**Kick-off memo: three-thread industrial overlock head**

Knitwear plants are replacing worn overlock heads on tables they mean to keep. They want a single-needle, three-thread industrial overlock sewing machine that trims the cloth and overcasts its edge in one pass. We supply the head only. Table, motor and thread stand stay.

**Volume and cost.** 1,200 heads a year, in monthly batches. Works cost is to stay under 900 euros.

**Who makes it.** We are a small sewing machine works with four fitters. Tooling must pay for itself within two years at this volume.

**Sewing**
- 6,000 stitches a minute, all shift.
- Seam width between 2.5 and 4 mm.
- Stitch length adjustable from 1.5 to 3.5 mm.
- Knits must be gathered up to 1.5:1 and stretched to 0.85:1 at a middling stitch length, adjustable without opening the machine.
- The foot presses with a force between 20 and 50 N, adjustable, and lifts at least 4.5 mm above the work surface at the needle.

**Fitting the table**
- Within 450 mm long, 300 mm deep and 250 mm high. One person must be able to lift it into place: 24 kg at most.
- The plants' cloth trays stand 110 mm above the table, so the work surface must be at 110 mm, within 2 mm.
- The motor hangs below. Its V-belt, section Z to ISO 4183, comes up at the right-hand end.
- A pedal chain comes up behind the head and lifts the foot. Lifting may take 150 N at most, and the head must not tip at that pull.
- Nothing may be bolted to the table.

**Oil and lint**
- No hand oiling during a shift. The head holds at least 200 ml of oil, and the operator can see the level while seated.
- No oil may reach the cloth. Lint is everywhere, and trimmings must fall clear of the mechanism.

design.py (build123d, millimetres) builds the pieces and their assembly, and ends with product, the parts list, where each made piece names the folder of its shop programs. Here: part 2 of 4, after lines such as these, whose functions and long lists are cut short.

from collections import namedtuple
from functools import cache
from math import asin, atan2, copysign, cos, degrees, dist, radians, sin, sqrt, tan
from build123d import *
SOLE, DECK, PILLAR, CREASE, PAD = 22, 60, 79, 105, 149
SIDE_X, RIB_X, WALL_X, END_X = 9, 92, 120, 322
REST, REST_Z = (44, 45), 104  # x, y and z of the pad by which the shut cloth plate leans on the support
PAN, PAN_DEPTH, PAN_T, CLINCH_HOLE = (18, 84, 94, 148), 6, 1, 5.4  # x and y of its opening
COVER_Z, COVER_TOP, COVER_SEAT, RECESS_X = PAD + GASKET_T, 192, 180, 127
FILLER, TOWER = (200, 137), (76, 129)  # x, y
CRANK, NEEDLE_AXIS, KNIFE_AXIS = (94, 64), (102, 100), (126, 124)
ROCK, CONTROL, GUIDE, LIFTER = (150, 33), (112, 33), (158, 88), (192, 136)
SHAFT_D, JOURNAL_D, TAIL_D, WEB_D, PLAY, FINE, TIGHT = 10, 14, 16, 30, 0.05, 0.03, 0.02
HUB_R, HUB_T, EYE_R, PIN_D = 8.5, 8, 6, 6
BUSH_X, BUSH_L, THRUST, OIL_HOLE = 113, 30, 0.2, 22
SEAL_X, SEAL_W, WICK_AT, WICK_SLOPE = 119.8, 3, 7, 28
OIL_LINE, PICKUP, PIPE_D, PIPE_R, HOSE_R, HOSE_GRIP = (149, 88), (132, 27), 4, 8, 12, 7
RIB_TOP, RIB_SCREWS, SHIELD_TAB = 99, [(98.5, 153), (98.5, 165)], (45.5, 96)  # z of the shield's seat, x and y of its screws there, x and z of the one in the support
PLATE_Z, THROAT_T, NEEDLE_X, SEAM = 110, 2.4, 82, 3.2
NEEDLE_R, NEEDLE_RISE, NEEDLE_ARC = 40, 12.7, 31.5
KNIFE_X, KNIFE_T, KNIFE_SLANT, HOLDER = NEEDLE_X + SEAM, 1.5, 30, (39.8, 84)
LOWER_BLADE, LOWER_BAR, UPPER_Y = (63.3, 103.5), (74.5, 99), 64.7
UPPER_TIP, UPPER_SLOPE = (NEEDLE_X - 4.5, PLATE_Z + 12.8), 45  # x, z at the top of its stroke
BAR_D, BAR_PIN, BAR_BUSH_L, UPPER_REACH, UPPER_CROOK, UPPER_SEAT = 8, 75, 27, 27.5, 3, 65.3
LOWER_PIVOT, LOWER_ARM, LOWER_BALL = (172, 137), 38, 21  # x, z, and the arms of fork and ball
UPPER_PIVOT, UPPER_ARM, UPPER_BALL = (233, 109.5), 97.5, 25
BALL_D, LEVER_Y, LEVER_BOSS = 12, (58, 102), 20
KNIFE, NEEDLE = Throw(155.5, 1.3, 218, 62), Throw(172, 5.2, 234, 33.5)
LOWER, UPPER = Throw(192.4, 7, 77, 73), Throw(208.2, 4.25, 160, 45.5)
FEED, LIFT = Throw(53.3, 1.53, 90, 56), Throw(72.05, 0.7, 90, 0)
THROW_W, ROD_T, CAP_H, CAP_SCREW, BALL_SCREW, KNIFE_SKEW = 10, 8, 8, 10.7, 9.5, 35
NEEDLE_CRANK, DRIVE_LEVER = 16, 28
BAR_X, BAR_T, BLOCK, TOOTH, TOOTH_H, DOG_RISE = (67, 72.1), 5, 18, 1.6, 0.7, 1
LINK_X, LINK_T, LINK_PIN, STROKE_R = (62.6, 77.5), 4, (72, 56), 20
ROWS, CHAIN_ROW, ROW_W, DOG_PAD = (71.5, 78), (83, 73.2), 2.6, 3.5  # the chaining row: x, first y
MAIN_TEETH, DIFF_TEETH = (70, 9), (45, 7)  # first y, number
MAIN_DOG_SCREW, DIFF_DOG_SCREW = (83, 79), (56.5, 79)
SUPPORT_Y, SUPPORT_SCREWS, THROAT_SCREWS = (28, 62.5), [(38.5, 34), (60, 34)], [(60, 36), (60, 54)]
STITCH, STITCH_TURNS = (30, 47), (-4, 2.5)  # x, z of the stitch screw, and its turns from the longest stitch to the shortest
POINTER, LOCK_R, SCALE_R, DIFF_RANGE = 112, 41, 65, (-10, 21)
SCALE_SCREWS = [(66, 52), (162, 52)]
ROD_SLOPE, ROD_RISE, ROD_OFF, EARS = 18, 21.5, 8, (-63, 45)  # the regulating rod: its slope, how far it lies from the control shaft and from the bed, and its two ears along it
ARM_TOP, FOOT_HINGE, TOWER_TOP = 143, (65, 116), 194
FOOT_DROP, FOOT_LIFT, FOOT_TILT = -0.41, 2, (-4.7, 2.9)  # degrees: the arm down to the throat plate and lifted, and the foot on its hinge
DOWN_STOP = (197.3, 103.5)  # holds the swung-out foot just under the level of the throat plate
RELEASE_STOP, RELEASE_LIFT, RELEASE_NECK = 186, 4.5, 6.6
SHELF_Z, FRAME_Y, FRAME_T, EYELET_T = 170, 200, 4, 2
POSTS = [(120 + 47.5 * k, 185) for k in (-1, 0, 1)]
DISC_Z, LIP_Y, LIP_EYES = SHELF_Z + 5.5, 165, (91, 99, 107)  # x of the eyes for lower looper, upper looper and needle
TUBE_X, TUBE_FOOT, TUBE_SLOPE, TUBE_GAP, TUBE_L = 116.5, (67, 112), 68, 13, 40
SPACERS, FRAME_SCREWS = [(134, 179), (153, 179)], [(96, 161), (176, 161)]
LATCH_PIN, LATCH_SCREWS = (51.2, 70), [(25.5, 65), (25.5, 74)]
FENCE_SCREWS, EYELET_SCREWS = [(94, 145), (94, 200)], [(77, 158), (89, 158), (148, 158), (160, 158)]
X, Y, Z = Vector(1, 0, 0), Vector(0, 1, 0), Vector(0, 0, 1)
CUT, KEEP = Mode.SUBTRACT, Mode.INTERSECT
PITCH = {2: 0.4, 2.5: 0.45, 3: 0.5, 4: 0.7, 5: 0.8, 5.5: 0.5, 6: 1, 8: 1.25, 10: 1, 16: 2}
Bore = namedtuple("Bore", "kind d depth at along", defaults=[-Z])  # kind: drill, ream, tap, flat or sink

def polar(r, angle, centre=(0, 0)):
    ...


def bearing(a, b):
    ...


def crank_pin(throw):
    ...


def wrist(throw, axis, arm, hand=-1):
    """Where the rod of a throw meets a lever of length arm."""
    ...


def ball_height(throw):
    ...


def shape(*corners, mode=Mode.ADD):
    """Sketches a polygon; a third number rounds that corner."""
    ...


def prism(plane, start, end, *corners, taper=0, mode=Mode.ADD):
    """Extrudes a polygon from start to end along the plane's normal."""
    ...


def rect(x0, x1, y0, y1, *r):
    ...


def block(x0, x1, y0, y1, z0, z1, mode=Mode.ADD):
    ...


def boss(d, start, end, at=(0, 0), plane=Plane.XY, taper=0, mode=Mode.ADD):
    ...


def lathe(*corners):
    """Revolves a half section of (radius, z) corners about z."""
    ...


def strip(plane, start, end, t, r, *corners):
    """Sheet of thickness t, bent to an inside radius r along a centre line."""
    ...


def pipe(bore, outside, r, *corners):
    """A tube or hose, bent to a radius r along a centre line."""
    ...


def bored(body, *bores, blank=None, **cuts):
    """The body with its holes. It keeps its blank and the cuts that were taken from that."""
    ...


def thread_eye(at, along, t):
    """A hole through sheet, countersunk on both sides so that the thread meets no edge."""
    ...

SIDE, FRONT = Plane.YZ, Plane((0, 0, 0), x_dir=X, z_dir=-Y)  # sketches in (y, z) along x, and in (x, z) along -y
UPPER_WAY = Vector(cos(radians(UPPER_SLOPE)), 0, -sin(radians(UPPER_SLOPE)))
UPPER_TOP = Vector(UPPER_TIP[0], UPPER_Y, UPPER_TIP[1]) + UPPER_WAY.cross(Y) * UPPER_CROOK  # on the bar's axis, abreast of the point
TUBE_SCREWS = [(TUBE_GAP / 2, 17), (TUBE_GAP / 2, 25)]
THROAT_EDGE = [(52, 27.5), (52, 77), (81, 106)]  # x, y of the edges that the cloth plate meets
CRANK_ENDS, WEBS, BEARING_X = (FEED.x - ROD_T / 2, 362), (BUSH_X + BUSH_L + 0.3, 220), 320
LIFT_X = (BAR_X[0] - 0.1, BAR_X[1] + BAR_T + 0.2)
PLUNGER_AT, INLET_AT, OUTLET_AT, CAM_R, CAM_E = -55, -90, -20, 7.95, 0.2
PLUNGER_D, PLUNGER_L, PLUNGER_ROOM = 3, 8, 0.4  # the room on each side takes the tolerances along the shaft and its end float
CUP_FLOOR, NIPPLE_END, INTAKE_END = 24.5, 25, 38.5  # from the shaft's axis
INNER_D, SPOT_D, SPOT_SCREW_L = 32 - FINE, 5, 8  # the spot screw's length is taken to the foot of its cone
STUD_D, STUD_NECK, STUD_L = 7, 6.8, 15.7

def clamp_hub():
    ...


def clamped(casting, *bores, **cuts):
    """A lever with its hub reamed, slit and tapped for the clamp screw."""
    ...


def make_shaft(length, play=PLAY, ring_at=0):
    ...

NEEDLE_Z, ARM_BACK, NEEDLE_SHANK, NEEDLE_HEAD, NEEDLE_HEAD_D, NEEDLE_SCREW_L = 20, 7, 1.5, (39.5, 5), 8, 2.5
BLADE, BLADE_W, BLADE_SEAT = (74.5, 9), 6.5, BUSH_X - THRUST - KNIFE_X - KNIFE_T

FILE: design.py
def make_knife_arm():  # the blade lies aslant in a slot of the round barrel
    u, v = BLADE
    with BuildPart() as casting:
        clamp_hub()
        prism(Plane.XY, 1, HUB_T - 1, (0, -6), (u, v - 3.5), (u, v + 3.5), (0, 7))
        boss(10, 1, BLADE_SEAT + 0.8, BLADE)
        seat = prism(Plane((u, v, 0)).rotated((0, 0, -KNIFE_SLANT)), BLADE_SEAT, 30, *rect(-BLADE_W / 2 - 0.1, BLADE_W / 2 + 0.1, -9, 9), mode=Mode.PRIVATE)
    return clamped(casting.part, Bore("tap", 3, 8, (u, v, BLADE_SEAT)), blade_seat=seat)


UPPER_EDGE, UPPER_TAIL = [(-2.5, -16.5), (5.5, -19)], (7.5, -25.3)


def make_upper_knife():
    (front, rear), (back, low), lean = UPPER_EDGE, UPPER_TAIL, tan(radians(KNIFE_SLANT))
    half, top = BLADE_W / 2 / cos(radians(KNIFE_SLANT)), Vector(polar(7, 90 + KNIFE_SLANT))
    corners = [tuple(top + Vector(polar(s * BLADE_W / 2, KNIFE_SLANT)))[:2] + (1.5,) for s in (1, -1)]
    with BuildPart() as p:
        with BuildSketch():
            shape(*corners, (10 * lean - half, -10, 5), front, rear, (rear[0], low), UPPER_TAIL, (back, (half - back) / lean, 5))  # the tail keeps it on the lower knife
            SlotOverall(6, 3.3, rotation=90 + KNIFE_SLANT, mode=CUT)
        extrude(amount=KNIFE_T)
        blank = p.part
        edge = Plane(Vector(front), x_dir=Z.cross(Vector(rear) - Vector(front)), z_dir=Vector(rear) - Vector(front))
        prism(edge, -2, dist(front, rear), (0, 0), (KNIFE_T, KNIFE_T), (0, KNIFE_T), mode=CUT)
    return bored(p.part, blank=blank)


LOWER_W, LOWER_EDGE, LOWER_RELIEF = 9, PLATE_Z - HOLDER[1], 30


def make_lower_knife():
    lean, half = tan(radians(KNIFE_SLANT)), LOWER_W / 2 / cos(radians(KNIFE_SLANT))
    with BuildPart() as p:
        with BuildSketch():
            shape(*[(side * half - v * lean, v) for side, v in ((-1, -10), (1, -6), (1, LOWER_EDGE), (-1, LOWER_EDGE))])
            SlotOverall(7, 4.4, rotation=90 + KNIFE_SLANT, mode=CUT)
        extrude(amount=KNIFE_T)
        blank = p.part
        prism(SIDE, -30, 0, (LOWER_EDGE, 0), (LOWER_EDGE, KNIFE_T), (LOWER_EDGE - KNIFE_T * tan(radians(LOWER_RELIEF)), KNIFE_T), mode=CUT)
    return bored(p.part, blank=blank)


HOLDER_L, KEY_X, KNIFE_GIVE = 31.7, 62, 0.5


def make_knife_holder():
    with BuildPart() as p:
        lathe((0, -HOLDER_L), (3.5, -HOLDER_L), (3.975, -HOLDER_L + 0.5), (3.975, -6.2), (6.5, -6.2), (6.5, 0.8), (0, 0.8))
        blank = p.part
        seat = block(-LOWER_W / 2 - PLAY, LOWER_W / 2 + PLAY, -11, 11, 0, 1, CUT)
    key = Vector(polar(1, 180 + KNIFE_SLANT))  # a cross pin runs in a slot of the support, so that the holder slides on its spring but can't turn
    return bored(p.part, Bore("tap", 4, 8.5, (0, 0, 0)), Bore("ream", 3 - TIGHT, 9, key * 4 + Z * (KEY_X - KNIFE_X + KNIFE_T), -key), blank=blank, blade_seat=seat)


SUPPORT_TOP, SPRING_SEAT, GUARD_SCREW = PLATE_Z - THROAT_T, 42, (60, 96)


def make_support():
    left, right = LIFT_X
    with BuildPart() as p:
        blank = block(33.5, 83, *SUPPORT_Y, DECK, SUPPORT_TOP)
        across = SUPPORT_Y[0] - 10, SUPPORT_Y[1] + 10
        cuts = dict(
            left_step=block(27, 53, *across, REST_Z - 0.1, SUPPORT_TOP, CUT),
            right_step=block(left, 88, *across, 71, SUPPORT_TOP, CUT),
            feed_bar_guide=block(left, right, *across, 63.5, 71, CUT),
            key_slot=prism(FRONT, -20, 3 - HOLDER[0], *rect(KEY_X - 3, 72, HOLDER[1] - (3 + FINE) / 2, HOLDER[1] + (3 + FINE) / 2, 1.3), mode=CUT),
        )
    return bored(
        p.part,
        *[Bore("tap", 5, 11, (*at, DECK), Z) for at in SUPPORT_SCREWS],
        *[Bore("tap", 3, 7, (*at, SUPPORT_TOP)) for at in THROAT_SCREWS],
        Bore("ream", 8, left - SPRING_SEAT - 0.5, (left, *HOLDER), -X),
        Bore("ream", PIN_D - TIGHT, 9, (LATCH_PIN[0], SUPPORT_Y[0], LATCH_PIN[1]), Y),
        *[Bore("tap", 3, 7, (x, SUPPORT_Y[1], z), -Y) for x, z in (GUARD_SCREW, SHIELD_TAB)],
        blank=blank, **cuts,
    )


def make_needle_guard():
    with BuildPart() as p:
        with BuildSketch():
            shape((-5, -4, 2), (6, -4, 2), (10, 0.5), (24, 0.5, 1), (24, 4, 1), (-5, 4, 2))
            Circle(1.7, mode=CUT)
        extrude(amount=1)
    return p.part


DOG_SLOTS = [(40, 60.5), (65, 89)]
TONGUE_Y, TONGUE_T, TONGUE_BEVEL = 69, 0.6, 14  # its tip


def make_throat_plate():
    knife, slot, back = KNIFE_X - KNIFE_T - KNIFE_GIVE, NEEDLE_X - 1, DOG_SLOTS[1][1]
    tongue = [(slot, TONGUE_Y), (KNIFE_X - 0.9, TONGUE_Y, 0.6), (KNIFE_X, 63), (KNIFE_X, 60.3)]  # tapered and thinned, so that the loops slide off
    with BuildPart() as p:
        prism(Plane.XY, 0, THROAT_T, *THROAT_EDGE, (87, 100), (87, back, 1), (slot, back, 0.6), *tongue, (knife, 60.3), (knife, THROAT_EDGE[0][1]))
        with BuildSketch():
            for y0, y1 in DOG_SLOTS:
                for x in ROWS:
                    shape(*rect(x - ROW_W / 2 - 0.5, x + ROW_W / 2 + 0.5, y0, y1, 1.5))
            with Locations((NEEDLE_X, 66.5)):
                SlotOverall(10, 2, rotation=90)  # the needle's slot frees the stitch tongue
        extrude(amount=THROAT_T, mode=CUT)
        blank, rise = p.part, THROAT_T - TONGUE_T
        prism(SIDE, NEEDLE_X, 87, (TONGUE_Y - rise / tan(radians(TONGUE_BEVEL)), 0), (TONGUE_Y, 0), (TONGUE_Y, rise), mode=CUT)
    return bored(p.part, *[b for at in THROAT_SCREWS for b in (Bore("drill", 3.4, 3, (*at, THROAT_T)), Bore("sink", 6.8, 1.7, (*at, THROAT_T)))], blank=blank)


# ---- Loopers
FORK_T, FORK_W, LEVER_L, LEVER_RING = 4, 6, LEVER_Y[1] - LEVER_Y[0], 123

def make_looper_lever(arm, ball_arm, bar_y, stud_angle, over):
    """A hub on the cross shaft, a rib for the ball stud, and a fork that works the block on the bar's pin."""
    z, way, face, prong = LEVER_Y[1] - bar_y, Vector(polar(1, stud_angle)), ball_arm - STUD_NECK, FORK_W / 2 + 2.5
    rib = Plane((0, 0, 0), x_dir=way, z_dir=Z)
    flank = [(8, 0), (4, 15 - arm, 10), (prong, 9 - arm, 6), (prong, -arm - over, 1)]
    with BuildPart() as casting:
        boss(19, 0, LEVER_L)
        prism(rib, 1, z + 3, *rect(0, face, -6, 6, 1))
        prism(Plane.XY, z - FORK_T / 2, z + FORK_T / 2, *[(-u, *rest) for u, *rest in flank], *flank[::-1])
    with BuildPart() as p:
        add(casting.part)
        with BuildSketch(Plane.XY.offset(z)), Locations((0, -arm - 2.5)):
            SlotOverall(20, FORK_W, rotation=90)
        slot = extrude(amount=FORK_T / 2 + 0.3, both=True, mode=CUT)
    return bored(
        p.part,
        Bore("ream", SHAFT_D, LEVER_L + 1, (0, 0, LEVER_L)),
        Bore("ream", STUD_D, STUD_L - STUD_NECK + 1, way * face + Z * (LEVER_Y[1] - CRANK[0]), -way),
        Bore("drill", 2, 6, (0, 9.5, LEVER_L / 2), -Y),  # for oil
        blank=casting.part, fork=slot,
    )


def make_lower_lever():
    return make_looper_lever(LOWER_ARM, LOWER_BALL, LOWER_BAR[0], 0, 6.5)


def make_upper_lever():
    return make_looper_lever(UPPER_ARM, UPPER_BALL, UPPER_Y, 180 + UPPER_SLOPE, 5)


def make_fork_block():
    with BuildPart() as p:
        Box(FORK_W - FINE, BAR_D, FORK_T)
    return bored(p.part, Bore("ream", 3 + TIGHT, FORK_T + 1, (0, 0, FORK_T / 2)))


def make_lever_shaft():  # slides in, is held by a set screw and sealed by an O-ring 9 x 1.5; a screw in its end draws it out
    r, big, shoulder, end = (SHAFT_D - FINE) / 2, (12 - FINE) / 2, 54.2, 126
    groove = [(big, LEVER_RING - 1), (4.8, LEVER_RING - 1), (4.8, LEVER_RING + 1), (big, LEVER_RING + 1)]
    with BuildPart() as p:
        lathe((0, 0), (r - 0.5, 0), (r, 0.5), (r, shoulder), (big, shoulder), *groove, (big, end), (0, end))
    return bored(p.part, Bore("tap", 5, 10, (0, 0, end)))


def make_looper_bar():  # drilled from the tail to make it light
    r, end = (BAR_D - FINE) / 2, BAR_PIN + 3.5
    with BuildPart() as p:
        lathe((0, 0), (r - 0.4, 0), (r, 0.4), (r, end - 0.4), (r - 0.4, end), (0, end))
        blank = p.part
        slot = block(-6, 6, -FORK_T / 2 - 0.1, FORK_T / 2 + 0.1, BAR_PIN - 7.8, end, CUT)
    return bored(
        p.part,
        Bore("ream", 3, 9.5, (0, 0, 0), Z),
        Bore("tap", 3, 4.2, (0, -4, 3), Y),
        Bore("drill", 4, 46, (0, 0, end)),
        Bore("ream", 3 - TIGHT, 9, (0, 4, BAR_PIN), -Y),
        blank=blank, slot_for_the_fork=slot,
    )


# Each blade lies off the axis of its shank: turning the shank in the bar sets the gap, and sliding it sets the reach.
# The thread enters the heel from behind, lies in a groove of the front face, and leaves the eye to the rear.
BLADE_T, SHANK_D, SHANK_L, EYE_BACK, GROOVE_W, GROOVE_H = 1.2, 3 - TIGHT, 8, 1.8, 1, 0.45
LOWER_POINT, LOWER_HEEL = -4.8, -30.5
LOWER_SIDE, LOWER_RISE = (blade - bar for blade, bar in zip(LOWER_BLADE, LOWER_BAR))
LOWER_CROOK = [(LOWER_SIDE - 1, LOWER_RISE), (LOWER_SIDE + 2, LOWER_RISE), (-2, 0), (2, 0)]


def threaded(casting, face, heel, eye):
    """A looper with the two eyes and the groove that are cut from its front face."""
    with BuildPart() as p:
        add(casting)
        with BuildSketch(face), Locations(((heel + eye) / 2, 0)):
            SlotCenterToCenter(abs(heel - eye), GROOVE_W)
        groove = extrude(amount=-GROOVE_H, mode=CUT)
    return bored(p.part, *[Bore("drill", 0.8, 3.2, face.from_local_coords((x, 0)), -face.z_dir) for x in (heel, eye)], blank=casting, thread_groove=groove)


def make_lower_looper():
    front, rear, point, heel = LOWER_SIDE - BLADE_T / 2, LOWER_SIDE + BLADE_T / 2, LOWER_POINT, LOWER_HEEL
    face = FRONT.offset(-front).shift_origin((0, front, LOWER_RISE))
    with BuildPart() as p:
        prism(Plane.XY, -3, 8, (0, 1.5), (heel, 1.5, 5), (heel, front, 4), (point, front), (point, front + 0.5), (point - 1.2, rear), (heel + 3, rear, 2), (heel + 3, -1.3, 2), (0, -1.3))
        prism(SIDE, heel, 0, *[(y, z - 1.3) for y, z in LOWER_CROOK], *[(y, z + 0.9) for y, z in LOWER_CROOK[::-1]], mode=KEEP)
        for tip, edge in ((0, -1.3), (0.5, 0.9)):
            prism(face, -2, 1, (point - 3, edge), (point, tip), (point, edge), mode=CUT)
        boss(SHANK_D, -2, SHANK_L, plane=SIDE)
    return threaded(p.part, face, heel + 6, point - EYE_BACK)


def make_upper_looper():
    point, under, half = -UPPER_REACH, -UPPER_CROOK, BLADE_T / 2
    with BuildPart() as p:
        prism(Plane.XY, -2.2, half, (point, under), (-8, under, 5), (-2.5, -1.4, 2), (0, -1.4), (0, 1.4), (-3, 1.4, 2), (-9, under + 2.3, 5), (point + 2.2, under + 2.3, 2), (point, under + 0.5))
        # The head swells to the rear and follows the needle's curve, so that the thread leaves the eye behind the needle
        prism(FRONT, -3, 5, (point, 0), (point + 1.2, -2.2), (point + 2.4, -2.2), (point + 6, -half), (1, -half), (1, -3), (point, -3), mode=CUT)
        prism(SIDE, point, point + 6, (under, -0.95), (under + 2.3, -2.6), (under, -2.6), mode=CUT)
        boss(SHANK_D, -0.8, SHANK_L, plane=SIDE)
    return threaded(p.part, Plane((0, under + 0.9, half)), -10, point + EYE_BACK)


# ---- Feed
LIFT_PIN = crank_pin(LIFT)
LINK_END = (ROCK[0], ROCK[1] + STROKE_R)


def make_lift_block():
    with BuildPart() as p:
        Box(BLOCK - PLAY, BLOCK - PLAY, 2 * BAR_T, align=(Align.CENTER, Align.CENTER, Align.MIN))
    return bored(p.part, Bore("ream", 12, 11, (0, 0, 2 * BAR_T)), Bore("drill", 2, BLOCK + 1, (0, BLOCK / 2, BAR_T), -Y))  # oils both sliding faces


BAR_WINDOW = rect(LIFT_PIN[0] - 15.5, LIFT_PIN[0] + 15.5, LIFT_PIN[1] - BLOCK / 2, LIFT_PIN[1] + BLOCK / 2, 2.5)
BAR_TAIL = rect(OIL_LINE[0] - 6.5, GUIDE[0] + 14, GUIDE[1] - 5.03, GUIDE[1] + 5.03, 4)

CLAMP_HOLE = (136, GUIDE[1])  # holds the bar down while it is milled


def make_feed_bar():
    with BuildPart() as p:
        prism(Plane.XY, 0, BAR_T, (51, 66.5, 1), (67, 66.5, 1), (67, 50, 4), (115, 50, 5), (115, 66, 6), (134, 80, 6), (164, 80, 1), (164, 97, 1), (126, 97, 10), (104, 84, 10), (51, 84, 1))
        blank = p.part
        window, tail = [prism(Plane.XY, 0, BAR_T, *opening, mode=CUT) for opening in (BAR_WINDOW, BAR_TAIL)]
    return bored(
        p.part,
        Bore("ream", 5 + PLAY, 6, (*LINK_PIN, BAR_T)),
        *[Bore("tap", 4, 6.5, (*at, BAR_T)) for at in (MAIN_DOG_SCREW, DIFF_DOG_SCREW)],
        Bore("drill", 5.5, 6, (*CLAMP_HOLE, BAR_T)),
        Bore("drill", 1.5, 14, (67, LIFT_PIN[1] - BLOCK / 2 + 1, BAR_T / 2), X),  # leads the lift block's oil from the window to the link pin
        blank=blank, window=window, tail=tail,
    )


DOG_TOP = PLATE_Z + DOG_RISE

def make_dog(teeth, screw, pad, neck, span, *more_rows):
    """Toothed rows on a neck, which stands on its feed bar and is screwed to the side of it."""
    first, count = teeth
    rows, last = [*[(x, first) for x in ROWS], *more_rows], first + count * TOOTH
    with BuildPart() as casting:
        block(*pad, screw[0] - 4.5, screw[0] + 4.5, screw[1] - 4.5, 88)
        block(*neck, *span, 84, 104)
        block(min(neck[0], ROWS[0] - ROW_W / 2), max(neck[1], rows[-1][0] + ROW_W / 2), *span, 103, SUPPORT_TOP - 0.5)
        for x, start in rows:
            block(x - ROW_W / 2, x + ROW_W / 2, start, last, SUPPORT_TOP + 0.2, DOG_TOP)
            block(x - ROW_W / 2, x + ROW_W / 2, span[0], min(span[1], last), 104, DOG_TOP)
    with BuildPart() as p:
        add(casting.part)
        with BuildSketch(SIDE.offset(60)), Locations([(first + (k + 0.5) * TOOTH, DOG_TOP) for k in range(count)]):
            RegularPolygon(TOOTH_H, 4)
        extrude(amount=30, mode=CUT)
    return bored(p.part, Bore("drill", 4.5, DOG_PAD + 0.5, (pad[0], *screw), X), blank=casting.part)


def make_main_dog():
    return make_dog(MAIN_TEETH, MAIN_DOG_SCREW, (BAR_X[0] - DOG_PAD, BAR_X[0]), (BAR_X[0] - DOG_PAD, BAR_X[0] + 4), (80, 86), CHAIN_ROW)


def make_differential_dog():
    right = BAR_X[1] + BAR_T
    return make_dog(DIFF_TEETH, DIFF_DOG_SCREW, (right, right + DOG_PAD), (right - 4, right + DOG_PAD), (52, 57.5))


def make_feed_rod():
    reach = LIFT_X[0] - CRANK_ENDS[0] - 0.1
    with BuildPart() as p:
        boss(14, 0, reach)
        prism(Plane.XY, 1.5, ROD_T - 1.5, (0, -4.5), (FEED.rod, -3.5), (FEED.rod, 3.5), (0, 4.5))
        boss(2 * EYE_R, 0, ROD_T, (FEED.rod, 0))
    return bored(p.part, Bore("ream", 8, reach + 1, (0, 0, reach)), Bore("ream", PIN_D + PLAY, 9, (FEED.rod, 0, ROD_T)), Bore("drill", 2.5, 4, (FEED.rod, EYE_R, ROD_T / 2), -Y))  # catches the drip


SEGMENT_SLOT, SLIDER_W, SLIDER_FLANGE = (7.8, 43.2), 8, 1.1


def make_feed_segment():
    (low, high), half = SEGMENT_SLOT, (SLIDER_W + PLAY) / 2
    with BuildPart() as casting:
        clamp_hub()
        prism(Plane.XY, 0, HUB_T, (-8, 0), (-8, -high - 3, 4), (8, -high - 3, 4), (8, 0))
        slot = prism(Plane.XY, -0.3, HUB_T + 0.3, *rect(-half, half, -high, -low, 3.2), mode=Mode.PRIVATE)
    return clamped(casting.part, slot=slot)


def make_sliding_block():  # its flange lies between link and segment; the hole on top takes oil to the pin
    with BuildPart() as p:
        boss(10, 0, 4.8)
        blank = p.part
        front, rear = [block(s * SLIDER_W / 2, s * 12, -8, 8, SLIDER_FLANGE, 4.8, CUT) for s in (-1, 1)]
    return bored(p.part, Bore("ream", 5 + PLAY, 6, (0, 0, 4.8)), Bore("drill", 1.5, 3.5, (0, 5, 2.4), -Y), blank=blank, front_flat=front, rear_flat=rear)


def make_feed_link():
    with BuildPart() as p:
        with BuildSketch():
            shape((LINK_PIN[0], LINK_PIN[1] - 3), (CRANK[0], 44.5, 40), (LINK_END[0], LINK_END[1] - 3), (LINK_END[0], LINK_END[1] + 3), (CRANK[0], 50.5, 40), (LINK_PIN[0], LINK_PIN[1] + 3))
            with Locations(LINK_PIN, LINK_END):
                Circle(5)
        extrude(amount=LINK_T)
    return bored(p.part, *[Bore("ream", 5 - TIGHT, LINK_T + 1, (*at, LINK_T)) for at in (LINK_PIN, LINK_END)])


FORK_SLOT, MAIN_HUB, MAIN_FORK_X = (29, 52.5), 40.4, LINK_X[0] - LINK_T - THRUST
HORN, HORN_D = STITCH[1] - CONTROL[1], 7


def control_fork():
    """The arm whose slot carries the link's pin up and down the segment."""
    v, end = STROKE_R, FORK_SLOT[1]
    prism(Plane.XY, 0, LINK_T, (4, -6), (22, v - 6, 6), (end, v - 6, 1), (end, v + 6, 1), (20, v + 6, 8), (-3, 5))


def fork_slot(mode):
    with BuildSketch(Plane.XY.offset(LINK_T / 2)) as slot, Locations((FORK_SLOT[0] + 15, STROKE_R)):
        SlotOverall(30, 5 + PLAY)
    return extrude(slot.sketch, LINK_T / 2 + 0.3, both=True, mode=mode)


def make_differential_fork():
    with BuildPart() as p:
        clamp_hub()
        control_fork()
        slot = fork_slot(Mode.PRIVATE)
    return clamped(p.part, slot=slot)


def make_main_fork():
    with BuildPart() as p:
        boss(16, LINK_T - MAIN_HUB, LINK_T)
        block(-1.9, 1.9, 0, HORN, LINK_T - MAIN_HUB, LINK_T)
        boss(HORN_D, LINK_T - MAIN_HUB, LINK_T, (0, HORN))  # lies between two nuts on the stitch screw
        control_fork()
        casting = p.part
        slot = fork_slot(CUT)
        notch = block(-8, 8, HORN - 6.5, HORN + 5, STITCH[0] - MAIN_FORK_X - 3.1, STITCH[0] - MAIN_FORK_X + 3.1, CUT)
    return bored(p.part, Bore("ream", SHAFT_D, MAIN_HUB + 1, (0, 0, LINK_T)), blank=casting, slot=slot, notch_for_the_screw=notch)


SHIELD_T = 1


def make_oil_shield():  # roofs the feed, and keeps lint out and oil in; only the neck of the main dog comes through
    t, (x, z) = SHIELD_T, SHIELD_TAB
    front, low, high = SUPPORT_Y[1] + t / 2, 89.5, RIB_TOP + t / 2
    with BuildPart() as p:
        strip(SIDE, 20, RIB_X - 2, t, t, (front, z + 4), (front, low), (101, low), (118, high), (171, high), (171, PILLAR + 3))
        block(RIB_X - 2, RIB_X + 12, RIB_SCREWS[0][1] - 5, RIB_SCREWS[1][1] + 4, RIB_TOP, RIB_TOP + t)
        for x0, x1, y0, y1 in ((10, x - 5, 50, front + 2), (x + 5, 100, 50, front + 2), (10, 41, 140, 180), (62.5, 72, 75, 91), (85, 100, 95, 122)):  # clear of support, pivot, dog and needle arm
            block(x0, x1, y0, y1, 70, 110, CUT)
        for at in RIB_SCREWS:
            boss(3.4, 90, 110, at, mode=CUT)
        boss(3.4, -50, -70, SHIELD_TAB, FRONT, mode=CUT)
    return p.part


# ---- Feed controls
# The regulating rod turns in two ears of the scale plate. A spring holds the indicator lever against the travelling nut's spigot, and the lock screw clamps it there.
# With that screw loose, a treadle pulls the lever off the spigot to gather, as far as the rim of the stop nut.
LEVER_T, LEVER_GAP, SCALE_T, SHAFT_FLAT, NUT_D, NUT_FLATS, TRAVELLER_D, TRAVELLER_FLAT, SPIGOT_D = 3, 11, 2, 3.5, 10, 6, 11, 4, 5
ALONG_ROD = Rot(0, 0, ROD_SLOPE) * Pos(0, ROD_RISE)  # on the scale plate, with x along the rod
LEVER_EDGE, LEVER_HOOK, EAR_HOOK, HOOK_HOLE = 6, (-10, 36), (4.5, SCALE_T + LEVER_GAP + LEVER_T / 2), 1.5  # the spring's holes in the lever and in the rear ear


def travel(turn):
    """Where the travelling nut stands along the rod when it has turned the lever so far."""
    lean = radians(90 + ROD_SLOPE - POINTER + turn)
    return ROD_RISE * tan(lean) - (LEVER_EDGE + SPIGOT_D / 2) / cos(lean)


def knob_turn(turn):
    return 360 * (travel(0) - travel(turn)) / PITCH[6]


def make_control_shaft():
    with BuildPart() as p:
        add(make_shaft(112.5))
        blank = p.part
        flat = block(-9, 9, SHAFT_FLAT, 14, 0, LEVER_T - 0.1, CUT)
    return bored(p.part, Bore("tap", 4, 10, (0, 0, 0), Z), blank=blank, flat=flat)


TICKS = [(POINTER - DIFF_RANGE[0] - 2.5 * k, 50, 56 if k % 4 else 60) for k in range(13)]  # angle, inner and outer radius


def make_scale_plate():
    t, (rear, front), across = SCALE_T, EARS, Plane(ALONG_ROD * SIDE.location)
    slot_ends = [polar(60, POINTER - turn + copysign(degrees(asin(NUT_D / 2 / LOCK_R)), -turn)) for turn in DIFF_RANGE]  # they stop the slot nut
    with BuildPart() as p:
        with BuildSketch():
            Circle(SCALE_R)
            shape((-57, -10, 5), (56, -10, 5), (56, 70), (-20, 70), (-57, 28), mode=KEEP)
            Circle(SHAFT_D / 2 + 0.25, mode=CUT)
            with Locations([(CONTROL[0] - y, z - CONTROL[1]) for y, z in SCALE_SCREWS]):
                Circle(2.25, mode=CUT)
            with Locations(polar(15, ROD_SLOPE, (CONTROL[0] - MAIN_DOG_SCREW[0], MAIN_DOG_SCREW[1] - CONTROL[1]))):
                SlotCenterToCenter(30, 11, rotation=ROD_SLOPE, mode=CUT)  # the main dog's screw and its driver pass here
            with BuildSketch(mode=CUT):
                Circle(LOCK_R + NUT_FLATS / 2 + 0.2)
                Circle(LOCK_R - NUT_FLATS / 2 - 0.2, mode=CUT)
                shape((0, 0), *slot_ends, mode=KEEP)
        extrude(amount=t)
        for opening in (rect(1, 24, -6.5, 6.5, 1), rect(front - 5, 80, -9, 9, 1)):  # for the knurled nuts
            prism(Plane(ALONG_ROD), 0, t, *opening, mode=CUT)
        for ear, root, r in ((front, front - 8, 7), (rear, rear + 20, 10.5)):
            outer, inner, top = ear + copysign(t / 2, ear), ear - copysign(t / 2, ear), ROD_OFF + r
            prism(Plane(ALONG_ROD * FRONT.location), -r, r, (root, 0), (outer, 0, t + 1.5), (outer, top), (inner, top), (inner, t, 1.5), (root, t))
            fillet(p.edges().group_by(Axis.Z)[-1].sort_by(SortBy.LENGTH)[:2], r - 0.5)
        blank = p.part
        with BuildSketch(Plane.XY.offset(t)):
            for angle, start, end in TICKS:
                with Locations(polar((start + end) / 2, angle)):
                    Rectangle(end - start, 0.2, angle)
        extrude(amount=-0.3, mode=CUT)
    holes = (6.1, (0, ROD_OFF), rear, -1), (6.1, (0, ROD_OFF), front, 1), (HOOK_HOLE, EAR_HOOK, rear, -1)
    return bored(p.part, *[Bore("drill", d, t + 1, across.from_local_coords((*at, ear + s * t / 2)), across.z_dir * -s) for d, at, ear, s in holes], blank=blank)


def make_indicator_lever():  # the eye of its front arm takes the rod of a treadle, which belongs to the table
    eye = polar(50, -20)
    with BuildPart() as p:
        with BuildSketch():
            shape((-LEVER_EDGE, 0), (-LEVER_EDGE, LOCK_R, 10), (0, 57, 0.5), (LEVER_EDGE, LOCK_R, 10), (LEVER_EDGE, 6, 6), (eye[0] + 1.5, eye[1] + 4), (eye[0] - 1.5, eye[1] - 4), (-2, -7))
            Circle(9)
            with Locations(eye):
                Circle(6)
                Circle(2, mode=CUT)
            with Locations((0, LOCK_R)):
                Circle(2.15, mode=CUT)
            with Locations((LEVER_HOOK[0] + 3, LEVER_HOOK[1])):
                SlotCenterToCenter(6, 4)
            with BuildSketch(mode=CUT):
                Circle(SHAFT_D / 2 + 0.02)
                shape(*rect(-6, 6, SHAFT_FLAT + PLAY, 6), mode=CUT)
        extrude(amount=LEVER_T)
    return bored(p.part, Bore("drill", HOOK_HOLE, LEVER_T + 1, (*LEVER_HOOK, LEVER_T)))


def make_travelling_nut():  # its back slides on the scale plate, and its spigot on the lever's rear edge
    r, body = TRAVELLER_D / 2, LEVER_GAP - 0.2
    with BuildPart() as p:
        lathe((0, 0), (r, 0), (r, body), (SPIGOT_D / 2, body), (SPIGOT_D / 2, body + LEVER_T + 0.5), (0, body + LEVER_T + 0.5))
        blank = p.part
        flat = block(TRAVELLER_FLAT, r + 1, -8, 8, -4, body + 4, CUT)  # meets the rear stop
    return bored(p.part, Bore("tap", 6, 2 * r + 1, (TRAVELLER_FLAT, 0, ROD_OFF - SCALE_T - 0.1), -X), blank=blank, flat=flat)


KNURLED_D, KNURLED_L = 15, 12


def make_knurled_nut():  # one turns the regulating rod, and one is a stop that limits the gathering, here set to the full range
    r = KNURLED_D / 2
    with BuildPart() as p:
        lathe((0, 0), (4.5, 0), (4.5, 7), (r - 0.5, 7), (r, 7.5), (r, KNURLED_L - 0.5), (r - 0.5, KNURLED_L), (0, KNURLED_L))
    return bored(p.part, Bore("tap", 6, KNURLED_L + 2, (0, 0, KNURLED_L)))


def make_slot_nut():  # behind the scale plate; its flats run in the slot
    with BuildPart() as p:
        boss(NUT_D, -4, SCALE_T - 0.3)
        blank = p.part
        upper, lower = [block(-8, 8, s * NUT_FLATS / 2, s * 11, 0, SCALE_T, CUT) for s in (1, -1)]
    return bored(p.part, Bore("tap", 4, 7.5, (0, 0, SCALE_T - 0.3)), blank=blank, upper_flat=upper, lower_flat=lower)


def make_lever_spacer():
    with BuildPart() as p:
        boss(NUT_D, 0, LEVER_GAP)
    return bored(p.part, Bore("drill", 4.2, LEVER_GAP + 1, (0, 0, LEVER_GAP)))


LOCK_L = 20


def make_lock_screw():
    """Knurled thumbscrew M4. It goes through lever and spacer into the slot nut, and clamps the scale plate between them."""
    with BuildPart() as p:
        lathe((0, -LOCK_L), (1.6, -LOCK_L), (2, 0.4 - LOCK_L), (2, 0), (4.5, 0), (4.5, 2), (8.5, 2), (9, 2.5), (9, 6.5), (8.5, 7), (0, 7))
    return p.part


def make_stitch_knob():  # knurled
    with BuildPart() as p:
        lathe((0, 0), (6, 0), (6, 4), (9, 4), (9.5, 4.5), (9.5, 10), (8.5, 11), (0, 11))
    return bored(p.part, Bore("tap", 6, 13, (0, 0, 11)))


# ---- Presser
ARM_T, ARM_HUB, HEAD_X, SOLE_Z, TIP_L = 4, 7, (66, 99.8), DOG_TOP + 0.02, 1.5
SOLE_TOP, NOSE_X, NOSE_Y, LUG_W, LUG_R, LEAD_IN, HINGE_D = SOLE_Z + 2, (72.5, 76.5), (61.5, 71), 3, 3, 1.3, 3.5
TOE, HEEL, SOLE_EDGE = [(41.5, 117.2), (49.6, SOLE_TOP, 6)], 89, 84.5  # the top of the turned-up toe, y of the heel, x of the edge along the knife
HOLD_SCREWS, HOLD_TOE, HOLD_T = [(88.5, 130.5), (80.5, 123.5)], 75, 1
TONGUE_SCREW, FOOT_TONGUE_T, FOOT_GUARD_T = (79.5, 57), 1.5, 0.6

def over_sole(y, tilt):
    """The point that the top of the sole meets when the foot has tilted so far."""
    return y, FOOT_HINGE[1] + (y - FOOT_HINGE[0]) * tan(radians(tilt)) - (FOOT_HINGE[1] - SOLE_TOP) / cos(radians(tilt))


def make_lifter_shaft():
    r, head, end = (SHAFT_D - PLAY) / 2, HEAD_X[1] - HEAD_X[0], 169.5 - HEAD_X[0]
    with BuildPart() as p:
        lathe((0, 0), (9, 0), (11, 2), (11, 25), (8, 28), (8, head), (r, head), (r, end - 0.5), (r - 0.5, end), (0, end))
        blank = p.part
        slot = block(-16, 16, -5, 5, 0, TOWER[0] + ARM_HUB + PLAY - HEAD_X[0], CUT)
    return bored(p.part, Bore("ream", 5 - TIGHT, 23, (0, 11, TOWER[0] - HEAD_X[0]), -Y), blank=blank, slot_for_the_arm=slot)


STOP_ARM = 24


def make_lifter_lever():  # the short arm carries the up-stop screw and the return spring, and its end meets the down stop
    with BuildPart() as p:
        clamp_hub()
        prism(Plane.XY, 1.5, HUB_T - 1.5, (0, -6), (62, -4.5, 4), (62, 4.5, 4), (0, 6))
        prism(Plane.XY, 0, HUB_T, *rect(-4, 2, DOWN_STOP[1] - LIFTER[1] - 3.5, -4, 1))
    return clamped(p.part, Bore("drill", 4, 7, (57, 0, HUB_T)), Bore("tap", 4, 7.5, (2, -STOP_ARM, HUB_T / 2), -X))


def make_presser_arm():
    x, (y, z), (front, rear), top = TOWER[0], LIFTER, NOSE_Y, FOOT_HINGE[1] + LUG_R
    chin = (rear, SOLE_TOP + 1)
    with BuildPart() as p:
        prism(SIDE, x - ARM_T / 2, x + ARM_T / 2, (y, z - 4.5), (112, 132, 25), (88, 124.5, 20), chin, (68.5, chin[1]), (68.5, top), (73, 121, 5), (85, 133, 20), (112, ARM_TOP, 25), (140, ARM_TOP, 30), (165, z + 4.5, 30), (y, z + 4.5))
        prism(SIDE, *NOSE_X, over_sole(front, FOOT_TILT[0]), (68.5, chin[1]), chin, (rear, top), (front, top, LUG_R))  # its front corner ends the rise of the toe
        prism(Plane.XY, z - 4.9, z + 4.9, (x - ARM_HUB, y - 14, 3), (x + ARM_HUB, y - 14, 3), (x + ARM_HUB, y + ARM_HUB, ARM_HUB), (x - ARM_HUB, y + ARM_HUB))
        boss(10, ARM_TOP - 5, ARM_TOP, TOWER)  # the plunger's tip sits in it, and keeps the arm from swinging out
    return bored(
        p.part,
        Bore("ream", 5 + PLAY, 11, (x, y, z + 5)),
        Bore("flat", 5, TIP_L, (*TOWER, ARM_TOP)),
        Bore("tap", 2.5, 5, (NOSE_X[0], *FOOT_HINGE), X),
        *[Bore("tap", 2, ARM_T + 1, (x - ARM_T / 2, *at), X) for at in HOLD_SCREWS],
    )


def make_hold_down():  # on the side of the arm; its toe keeps the heel of the foot down
    toe = over_sole(HOLD_TOE, FOOT_TILT[1])
    with BuildPart() as p:
        prism(Plane.XY, 0, HOLD_T, toe, (HOLD_TOE + 1.5, 116.5, 2), (93.5, 131.3, 2), (89.5, 135.3, 2), (HOLD_TOE - 2.5, 120.3, 3), (HOLD_TOE - 2.5, toe[1] + 0.3))
        prism(Plane.XY, 0, HOLD_T, (44, 119.5, 1), (51, 115.5), (60.8, 115.5), (60.8, 120.5), (76, 120.5), (88, 131), (84, 138, 3), (44, 138, 6))  # keeps fingers from the needle on the left
        for at in HOLD_SCREWS:
            boss(2.2, 0, HOLD_T, at, mode=CUT)
    return p.part


def make_presser_foot():  # hinged between the two dogs, so that it lies on both; it has no spring of its own
    left, (y, z), (tip, bend) = NOSE_X[0] - LUG_W, FOOT_HINGE, TOE
    with BuildPart() as p:
        prism(SIDE, left, 86, (tip[0], tip[1] - 1.6), (bend[0] - 1.2, SOLE_Z, 8), (HEEL, SOLE_Z), (HEEL, SOLE_TOP), bend, tip)
        prism(Plane.XY, 100, 120, (left, 50), (80, tip[0]), (left, tip[0]), mode=CUT)  # the toe is swept toward the knife
        for edge, front, rear in ((SOLE_EDGE, 30, 60.5), (NEEDLE_X - 1.8, 60.5, 69), (86, 69, 95)):  # bevelled to ride up on the dogs as the arm swings in
            prism(FRONT, -front, -rear, (edge - LEAD_IN, SOLE_Z), (90, SOLE_Z), (90, 120), (edge, 120), (edge, SOLE_Z + LEAD_IN), mode=CUT)
        prism(SIDE, left, NOSE_X[0] - 0.1, (y - 4.5, SOLE_TOP), (y + 4.5, SOLE_TOP), (y + LUG_R, z + LUG_R, LUG_R), (y - LUG_R, z + LUG_R, LUG_R))
    return bored(p.part, Bore("ream", HINGE_D, LUG_W + 1, (left, y, z), X), Bore("tap", 2, 3, (*TONGUE_SCREW, SOLE_TOP)))


def make_foot_tongue():  # its finger reaches back beside the needle, and the upper thread forms round it
    x, y = TONGUE_SCREW
    with BuildPart() as p:
        with BuildSketch():
            shape((NOSE_X[1] + 0.3, y - 3, 1), (SOLE_EDGE, y - 3), (SOLE_EDGE, 63.2, 0.5), (SOLE_EDGE - 1.3, 63.2, 0.5), (SOLE_EDGE - 1.5, y + 3, 0.5), (NOSE_X[1] + 0.3, y + 3, 1))
            with Locations(TONGUE_SCREW):
                Circle(1.1, mode=CUT)
        extrude(amount=FOOT_TONGUE_T)
    return p.part


def make_foot_guard():  # turns the trimmings away from the needle
    t, (x, y) = FOOT_GUARD_T, TONGUE_SCREW
    with BuildPart() as p:
        strip(FRONT, -y - 3, -y + 3, t, t, (x - 2.5, t / 2), (SOLE_EDGE - t / 2, t / 2), (SOLE_EDGE - t / 2, 3.3))
        boss(2.2, 0, t, TONGUE_SCREW, mode=CUT)
    return p.part


def make_plunger_foot():
    with BuildPart() as p:
        lathe((0, -TIP_L), (1.7, -TIP_L), (2.1, 0.4 - TIP_L), (2.1, 1), (4.9, 3), (4.9, 15), (0, 15))
    return bored(p.part, Bore("tap", 4, 9, (0, 0, 15)))


def make_plunger_rod():  # M4 at both ends
    with BuildPart() as p:
        lathe((0, -7), (1.5, -7), (2, -6.5), (2, -1.5), (1.5, -1.5), (1.5, 0), (2.5, 0), (2.5, 55), (1.5, 55), (1.5, 56.5), (2, 56.5), (2, 64.3), (1.5, 64.8), (0, 64.8))
    return p.part


def make_release_bushing():
    stop = RELEASE_STOP - 1.5 - RELEASE_LIFT - TOWER_TOP  # this shoulder meets the grub screw in the tower
    with BuildPart() as p:
        lathe((0, -24), (6.7, -24), (8, -22.7), (8, stop), (RELEASE_NECK, stop), (RELEASE_NECK, 0), (15, 0), (15, 4), (11, 9), (0, 9))
    return bored(p.part, Bore("drill", 10.2, 13, (0, 0, -24), Z), Bore("tap", 10, 23, (0, 0, 9)))


def make_adjusting_screw():  # knurled, M10 x 1; sets the pressure of the foot
    with BuildPart() as p:
        lathe((0, -32), (4.3, -32), (5, -31.3), (5, -2), (4.3, -2), (4.3, 0), (9, 0), (9, 3.5), (8.5, 4), (0, 4))
    return bored(p.part, Bore("drill", 5.2, 37, (0, 0, 4)))


# ---- Thread tensions and guides
# Each thread runs through two eyes of the frame, its discs, the shelf's lip, the looper eyelet and the pull-off.
# From there the looper threads go down their tubes to the heels; the needle thread goes through the needle eyelet to the needle.
def make_thread_frame():
    with BuildPart() as p:
        with BuildSketch():
            shape((48, 152, 1), (190, 152, 1), (190, 185), (197, 219, 3), (120, 221, 400), (39, 219, 3), (50, 180, 5))
            shape((54, 186, 1), (176, 186, 1), (179, 213, 1), (120, 215, 400), (47, 213, 1), mode=CUT)
            with Locations(FRAME_SCREWS):
                Circle(2.25, mode=CUT)
        extrude(amount=FRAME_T)
    return bored(p.part, *[b for x, _ in POSTS for z in (217, DISC_Z) for b in thread_eye((x, z, 0), Z, FRAME_T)])

def make_tension_shelf():
    t = 2
    with BuildPart() as p:
        strip(SIDE, 58, 184, t, t, (FRAME_Y - t / 2, 153), (FRAME_Y - t / 2, SHELF_Z - t / 2), (171.5, SHELF_Z - t / 2))
        strip(SIDE, LIP_EYES[0] - 5, LIP_EYES[-1] + 5, t, t, (175, SHELF_Z - t / 2), (LIP_Y + t / 2, SHELF_Z - t / 2), (LIP_Y + t / 2, DISC_Z + 4.5))
        for at, d in [(at, 4.5) for at in POSTS] + [(at, 5.5) for at in SPACERS]:
            boss(d, SHELF_Z - t, SHELF_Z, at, mode=CUT)
    return bored(p.part, *[Bore("drill", 4.5, t + 1, (x, FRAME_Y, z), -Y) for x, z in FRAME_SCREWS], *[b for x in LIP_EYES for b in thread_eye((x, LIP_Y, DISC_Z), Y, t)])


def make_spacer():
    with BuildPart() as p:
        boss(10, 0, SHELF_Z - 2 - PAD)
    return bored(p.part, Bore("drill", 5.5, 20, (0, 0, SHELF_Z - 2 - PAD)))


def make_tension_post():  # M4 below, M5 for the knob
    with BuildPart() as p:
        lathe((0, -7), (1.5, -7), (2, -6.5), (2, -1.5), (1.5, -1.5), (1.5, 0), (5.5, 0), (5.5, 5), (2.5, 5), (2.5, 37.5), (2, 38), (0, 38))
    return p.part


DISC_R, DISC_T, DISC_HOLE = 8.2, 0.5, 5.4


def dish(lift, reach):
    """The underside of a tension disc, or a face that lies lift above it."""
    bend = 6 - lift / 5
    return [(bend, lift, 2 - lift), (reach, lift + (reach - bend) * tan(radians(24)))]


def make_tension_disc():
    with BuildPart() as p:
        lathe((DISC_HOLE / 2, 0), *dish(0, DISC_R), *dish(DISC_T, DISC_R)[::-1], (DISC_HOLE / 2, DISC_T))
    return p.part


def make_tension_knob():
    with BuildPart() as p:
        lathe((7.8, 0), (9.5, 0), (7.5, 23, 1), (1.9, 23), (2.08, 5), (4.3, 5), (4.6, 20.5), (6, 20.5))
        flute = boss(1.6, -1, 25, plane=Plane((10.05, 0, 0), z_dir=(-2, 0, 23)), mode=Mode.PRIVATE)
        with PolarLocations(0, 18):
            add(flute, mode=CUT)
    return bored(p.part, Bore("tap", 5, 20, (0, 0, 23)))


EYELET_X = RECESS_X - EYELET_T / 2


EYELET_Y, HOOK_X = 65, 86


def make_needle_eyelet():  # a slim bar from a broad foot, with a hooked end
    t, low, high = EYELET_T, -2.5, 1
    hook = Plane((HOOK_X, EYELET_Y, 0), x_dir=Y - X, z_dir=X + Y)
    with BuildPart() as p:
        strip(Plane.XY, -5, 5, t, t, (EYELET_X, 100), (EYELET_X, EYELET_Y), (HOOK_X, EYELET_Y), polar(12, 135, (HOOK_X, EYELET_Y)))
        for edge, side in ((low, -5), (high, 5)):
            prism(FRONT, -60, -70, (HOOK_X, edge), (117.5, edge, 2), (121, side), (HOOK_X, side), mode=CUT)
        crook = [(2, low), (3.5, -4, 1), (7.5, -4, 2), (10.5, -1, 1.5), (10, 1.5, 1.2), (7, 1.5, 1.2), (6, -1.8, 0.5), (4, -1.8, 0.5), (2, high)]
        prism(hook, -3, 3, (-2, -6), (-2, low), *crook, (-2, high), (-2, 6), (13, 6), (13, -6), mode=CUT)
        for y, _ in EYELET_SCREWS[:2]:
            boss(3.4, 120, 130, (y, 0), SIDE, mode=CUT)
    eye = hook.from_local_coords((8.5, -0.4, -t / 2))
    return bored(p.part, Bore("drill", 1.2, t + 0.5, eye, hook.z_dir), Bore("sink", 1.8, 0.3, eye, hook.z_dir))


def make_looper_eyelet():  # the eyes are for lower looper, upper looper and needle
    with BuildPart() as p:
        strip(Plane.XY, -7, 9, EYELET_T, EYELET_T, (EYELET_X, 165), (EYELET_X, 118), (88, 118))
        prism(FRONT, -110, -120, (87, -1), (104, 10), (87, 10), mode=CUT)
        for y, _ in EYELET_SCREWS[2:]:
            boss(3.4, 120, 130, (y, 0), SIDE, mode=CUT)
    return bored(p.part, *[b for x in (91, 95.5, 107) for b in thread_eye((x, 118 - EYELET_T / 2, -3.5), Y, EYELET_T)])


TUBE_D, TUBE_WALL, TUBE_R, TUBE_HOLDER_Z = 3, 0.5, 7.5, (-2.5, WALL_X - TUBE_X)
LOWER_TUBE = [(TUBE_GAP, TUBE_L, 0), (TUBE_GAP, -2, 0), (TUBE_GAP, -2, -28.5)]  # turns left under the needle arm, and ends behind the needle


def make_tube_holder():
    face = TUBE_HOLDER_Z[0]
    with BuildPart() as p:
        block(-4, TUBE_GAP + 4, 13, 29, *TUBE_HOLDER_Z)
    return bored(
        p.part,
        *[Bore("drill", TUBE_D + PLAY, 17, (x, 13, 0), Y) for x in (0, TUBE_GAP)],
        *[b for at in TUBE_SCREWS for b in (Bore("drill", 3.4, 7, (*at, face), Z), Bore("sink", 6.8, 1.7, (*at, face), Z))],
    )


def make_upper_tube():
    return ring(TUBE_D - 2 * TUBE_WALL, TUBE_D, TUBE_L)


def make_lower_tube():
    return pipe(TUBE_D - 2 * TUBE_WALL, TUBE_D, TUBE_R, *LOWER_TUBE)


def make_wick_tube():  # leads the wick from the sump across the feed well; the land at its lower end is pressed into the wall
    shank, land = (5 - PLAY) / 2, (5 + FINE) / 2
    with BuildPart() as p:
        lathe((2, 0), (shank, 0), (shank, 38), (land, 38), (land, 48), (2, 48))
    return p.part


# ---- Springs: wire, outside diameter, active coils, free and fitted length
Coil = namedtuple("Coil", "wire outer coils free fitted")
PRESSER_COIL, TENSION_COIL = Coil(1.3, 9, 7, 27.5, 21), Coil(0.6, 8, 8, 25, 19)
KNIFE_COIL, STITCH_COIL, LIFTER_COIL = Coil(0.8, 7, 5, 14, 10), Coil(0.9, 9, 4, 18, 12), Coil(0.9, 8, 4, 14, 9.8)
PUMP_COIL = Coil(0.3, 2.8, 10, 12, CUP_FLOOR - CAM_R - PLUNGER_L)
RETURN_COIL = Coil(0.8, 7, 26, 32, 49.6)  # hooked at both ends; it pulls


def make_spring(coil):
    with BuildPart() as p:
        boss(coil.outer, 0, coil.fitted)
        boss(coil.outer - 2 * coil.wire, 0, coil.fitted, mode=CUT)
    return p.part


# ---- Bought parts
@cache
def screw(d, length, head=0, height=0):
    """Any screw, rod or set screw: it bears on z = 0, and its shank points down."""
    with BuildPart() as p:
        boss(d, 0, -length)
        if head:
            boss(head, 0, height)
    return p.part


def cap_screw(d, length):
    return screw(d, length, {3: 5.5, 4: 7, 5: 8.5}[d], d)


def pan_screw(d, length):
    return screw(d, length, {2: 4, 3: 5.6, 4: 8, 5: 9.5}[d], {2: 1.6, 3: 2.4, 4: 3.1, 5: 3.7}[d])


@cache
def ring(bore, outside, height, sides=0):
    """Any nut, washer, dowel or bearing ring, standing on z = 0."""
    with BuildPart() as p:
        with BuildSketch():
            RegularPolygon(outside / 2, sides, major_radius=False) if sides else Circle(outside / 2)
            if bore:
                Circle(bore / 2, mode=CUT)
        extrude(amount=height)
    return p.part


def make_cap_nut():
    with BuildPart() as p:
        add(ring(4, 7, 3.2, 6))
        lathe((2, 3.2), (3.3, 3.2), (3.3, 8, 3.2), (0, 8), (0, 4.8), (2, 4.8))
    return p.part


def make_horn_nut():
    with BuildPart() as p:
        add(ring(6, 10, 5.2, 6))
        lathe((3, 5.2), (4.7, 5.2), (4, 7), (3, 7))
    return p.part


@cache
def sunk_screw(length):
    with BuildPart() as p:
        lathe((0, 0), (3.36, 0), (1.5, -1.86), (1.5, -length), (0, -length))
    return p.part


def hex_screw(d, length):
    with BuildPart() as p:
        add([screw(d, length), ring(0, *{3: (5.5, 2), 4: (7, 2.8)}[d], 6)])
    return p.part


def make_spot_screw():
    with BuildPart() as p:
        lathe((0, 0), (SPOT_D / 2, 0), (SPOT_D / 2, -SPOT_SCREW_L), (0.5, -10), (0, -10))
    return p.part


def make_clinch_nut():
    with BuildPart() as p:
        lathe((2, -0.9), (CLINCH_HOLE / 2, -0.9), (CLINCH_HOLE / 2, 0), (3.95, 0), (3.95, 2), (2, 2))
    return p.part


def make_filter():  # of felt; the mouth of its tube is at z = 0
    grip = PIPE_D / 2 - 0.2
    with BuildPart() as p:
        lathe((0, 2), (4, 2), (4, -4), (grip, -4), (grip, 0.5), (0, 0.5))
    return p.part


def make_hose(*corners):  # drawn as it is sold, narrower than the tubes that it is pushed over
    return pipe(3.5, 6, HOSE_R, *corners)


@cache
def o_ring(bore, cord):
    with BuildPart() as p:
        Torus((bore + cord) / 2, cord / 2)
    return p.part


def lip_seal(shaft, outside):
    """Its lip is drawn a little into the shaft, and its rim into the seat."""
    return ring(shaft - 0.3, outside + 0.3, SEAL_W)


@cache
def shoulder_screw(d, length, head, height, thread, reach, key=0):
    """Its shoulder stands on z = 0; without a key size it is slotted."""
    top = length + height
    with BuildPart() as p:
        lathe((0, -reach), (thread / 2, -reach), (thread / 2, 0), (d / 2, 0), (d / 2, length), (head / 2, length), (head / 2, top), (0, top))
        with BuildSketch(Plane.XY.offset(top)):
            RegularPolygon(key / 2, 6, major_radius=False) if key else Rectangle(head, 0.8)
        extrude(amount=-0.6 * height, mode=CUT)
    return p.part


def make_plug():
    with BuildPart() as p:
        lathe((0, -8), (5, -8), (5, 0), (7, 0), (7, 3), (0, 3))
        with BuildSketch(Plane.XY.offset(3)):
            RegularPolygon(2.5, 6, major_radius=False)
        extrude(amount=-5, mode=CUT)
    return p.part


def make_vent_plug():
    with BuildPart() as p:
        add(make_plug())
        boss(2, 0, -8, mode=CUT)
    return p.part


def make_oil_window():  # its own O-ring seals and holds it
    with BuildPart() as p:
        lathe((0, 1), (12, 1), (12, 0), (10.045, 0), (10.045, -9), (8, -9), (8, -1), (0, -1))
    return p.part


def make_needle():  # system 154 GAS
    shank = degrees(8 / NEEDLE_R)
    with BuildPart() as p:
        boss(NEEDLE_SHANK, 0, -ARM_BACK, (NEEDLE_R, 0), FRONT)
        for d, arc in ((NEEDLE_SHANK, shank), (0.75, NEEDLE_ARC - 3)):
            with BuildSketch(FRONT), Locations((NEEDLE_R, 0)):
                Circle(d / 2)
            revolve(axis=-Axis.Z, revolution_arc=arc)
        boss(0.65, -0.2, 2.1, plane=Plane(Vector(polar(NEEDLE_R, 3 - NEEDLE_ARC)), z_dir=Vector(polar(1, -88.5 - NEEDLE_ARC))), taper=6)
    return p.part


# ---- Places
def side(x, at=(0, 0), angle=0):
    """On a shaft along x: the piece's x and y are the machine's y and z, turned by angle."""
    return SIDE.offset(x).location * Pos(*at) * Rot(0, 0, angle)


def facing(x, at, angle=0):
    """The same seen from the left: the piece's x points to the front, and its z to the left."""
    return Plane((x, *at), x_dir=-Y, z_dir=-X).location * Rot(0, 0, angle)


def aim(at, way):
    """A screw whose shank points along way."""
    return Plane(at, z_dir=-Vector(way)).location


def big_end(throw, x, *small_end, skew=0):
    return side(x, crank_pin(throw), bearing(crank_pin(throw), small_end) + skew)


if __name__ == "__main__":
    # The linkage with the needle at the top of its stroke
    needle_wrist, knife_wrist = wrist(NEEDLE, NEEDLE_AXIS, NEEDLE_CRANK), wrist(KNIFE, KNIFE_AXIS, DRIVE_LEVER)
    feed_wrist = wrist(FEED, ROCK, DRIVE_LEVER, 1)
    lower_tilt = degrees(asin((ball_height(LOWER) - LOWER_PIVOT[1]) / LOWER_BALL))
    upper_tilt = -degrees(asin((ball_height(UPPER) - UPPER_PIVOT[1]) / UPPER_BALL))
    lower_lever = FRONT.offset(-LEVER_Y[1]).location * Pos(*LOWER_PIVOT) * Rot(0, 0, lower_tilt)
    upper_lever = FRONT.offset(-LEVER_Y[1]).location * Pos(*UPPER_PIVOT) * Rot(0, 0, upper_tilt - UPPER_SLOPE)
    studs = [lever * Rot(0, 0, a) * Pos(arm, 0, LEVER_Y[1] - CRANK[0]) * Rot(0, 90, 0) for lever, a, arm in ((lower_lever, 0, LOWER_BALL), (upper_lever, 180 + UPPER_SLOPE, UPPER_BALL))]
    lower_pin = Vector(LOWER_PIVOT[0] + LOWER_ARM * tan(radians(lower_tilt)), *LOWER_BAR)
    upper_pivot = Vector(UPPER_PIVOT[0], UPPER_Y, UPPER_PIVOT[1]) - UPPER_TOP
    upper_pin = UPPER_TOP + UPPER_WAY * (upper_pivot.dot(UPPER_WAY) + upper_pivot.cross(UPPER_WAY).length * tan(radians(upper_tilt)))
    bars = [Plane(pin - way * BAR_PIN, x_dir=Y.cross(way), z_dir=way).location for pin, way in ((lower_pin, X), (upper_pin, UPPER_WAY))]

    fork_blocks = [Location(pin, lever.orientation) for pin, lever in ((lower_pin, lower_lever), (upper_pin, upper_lever))]
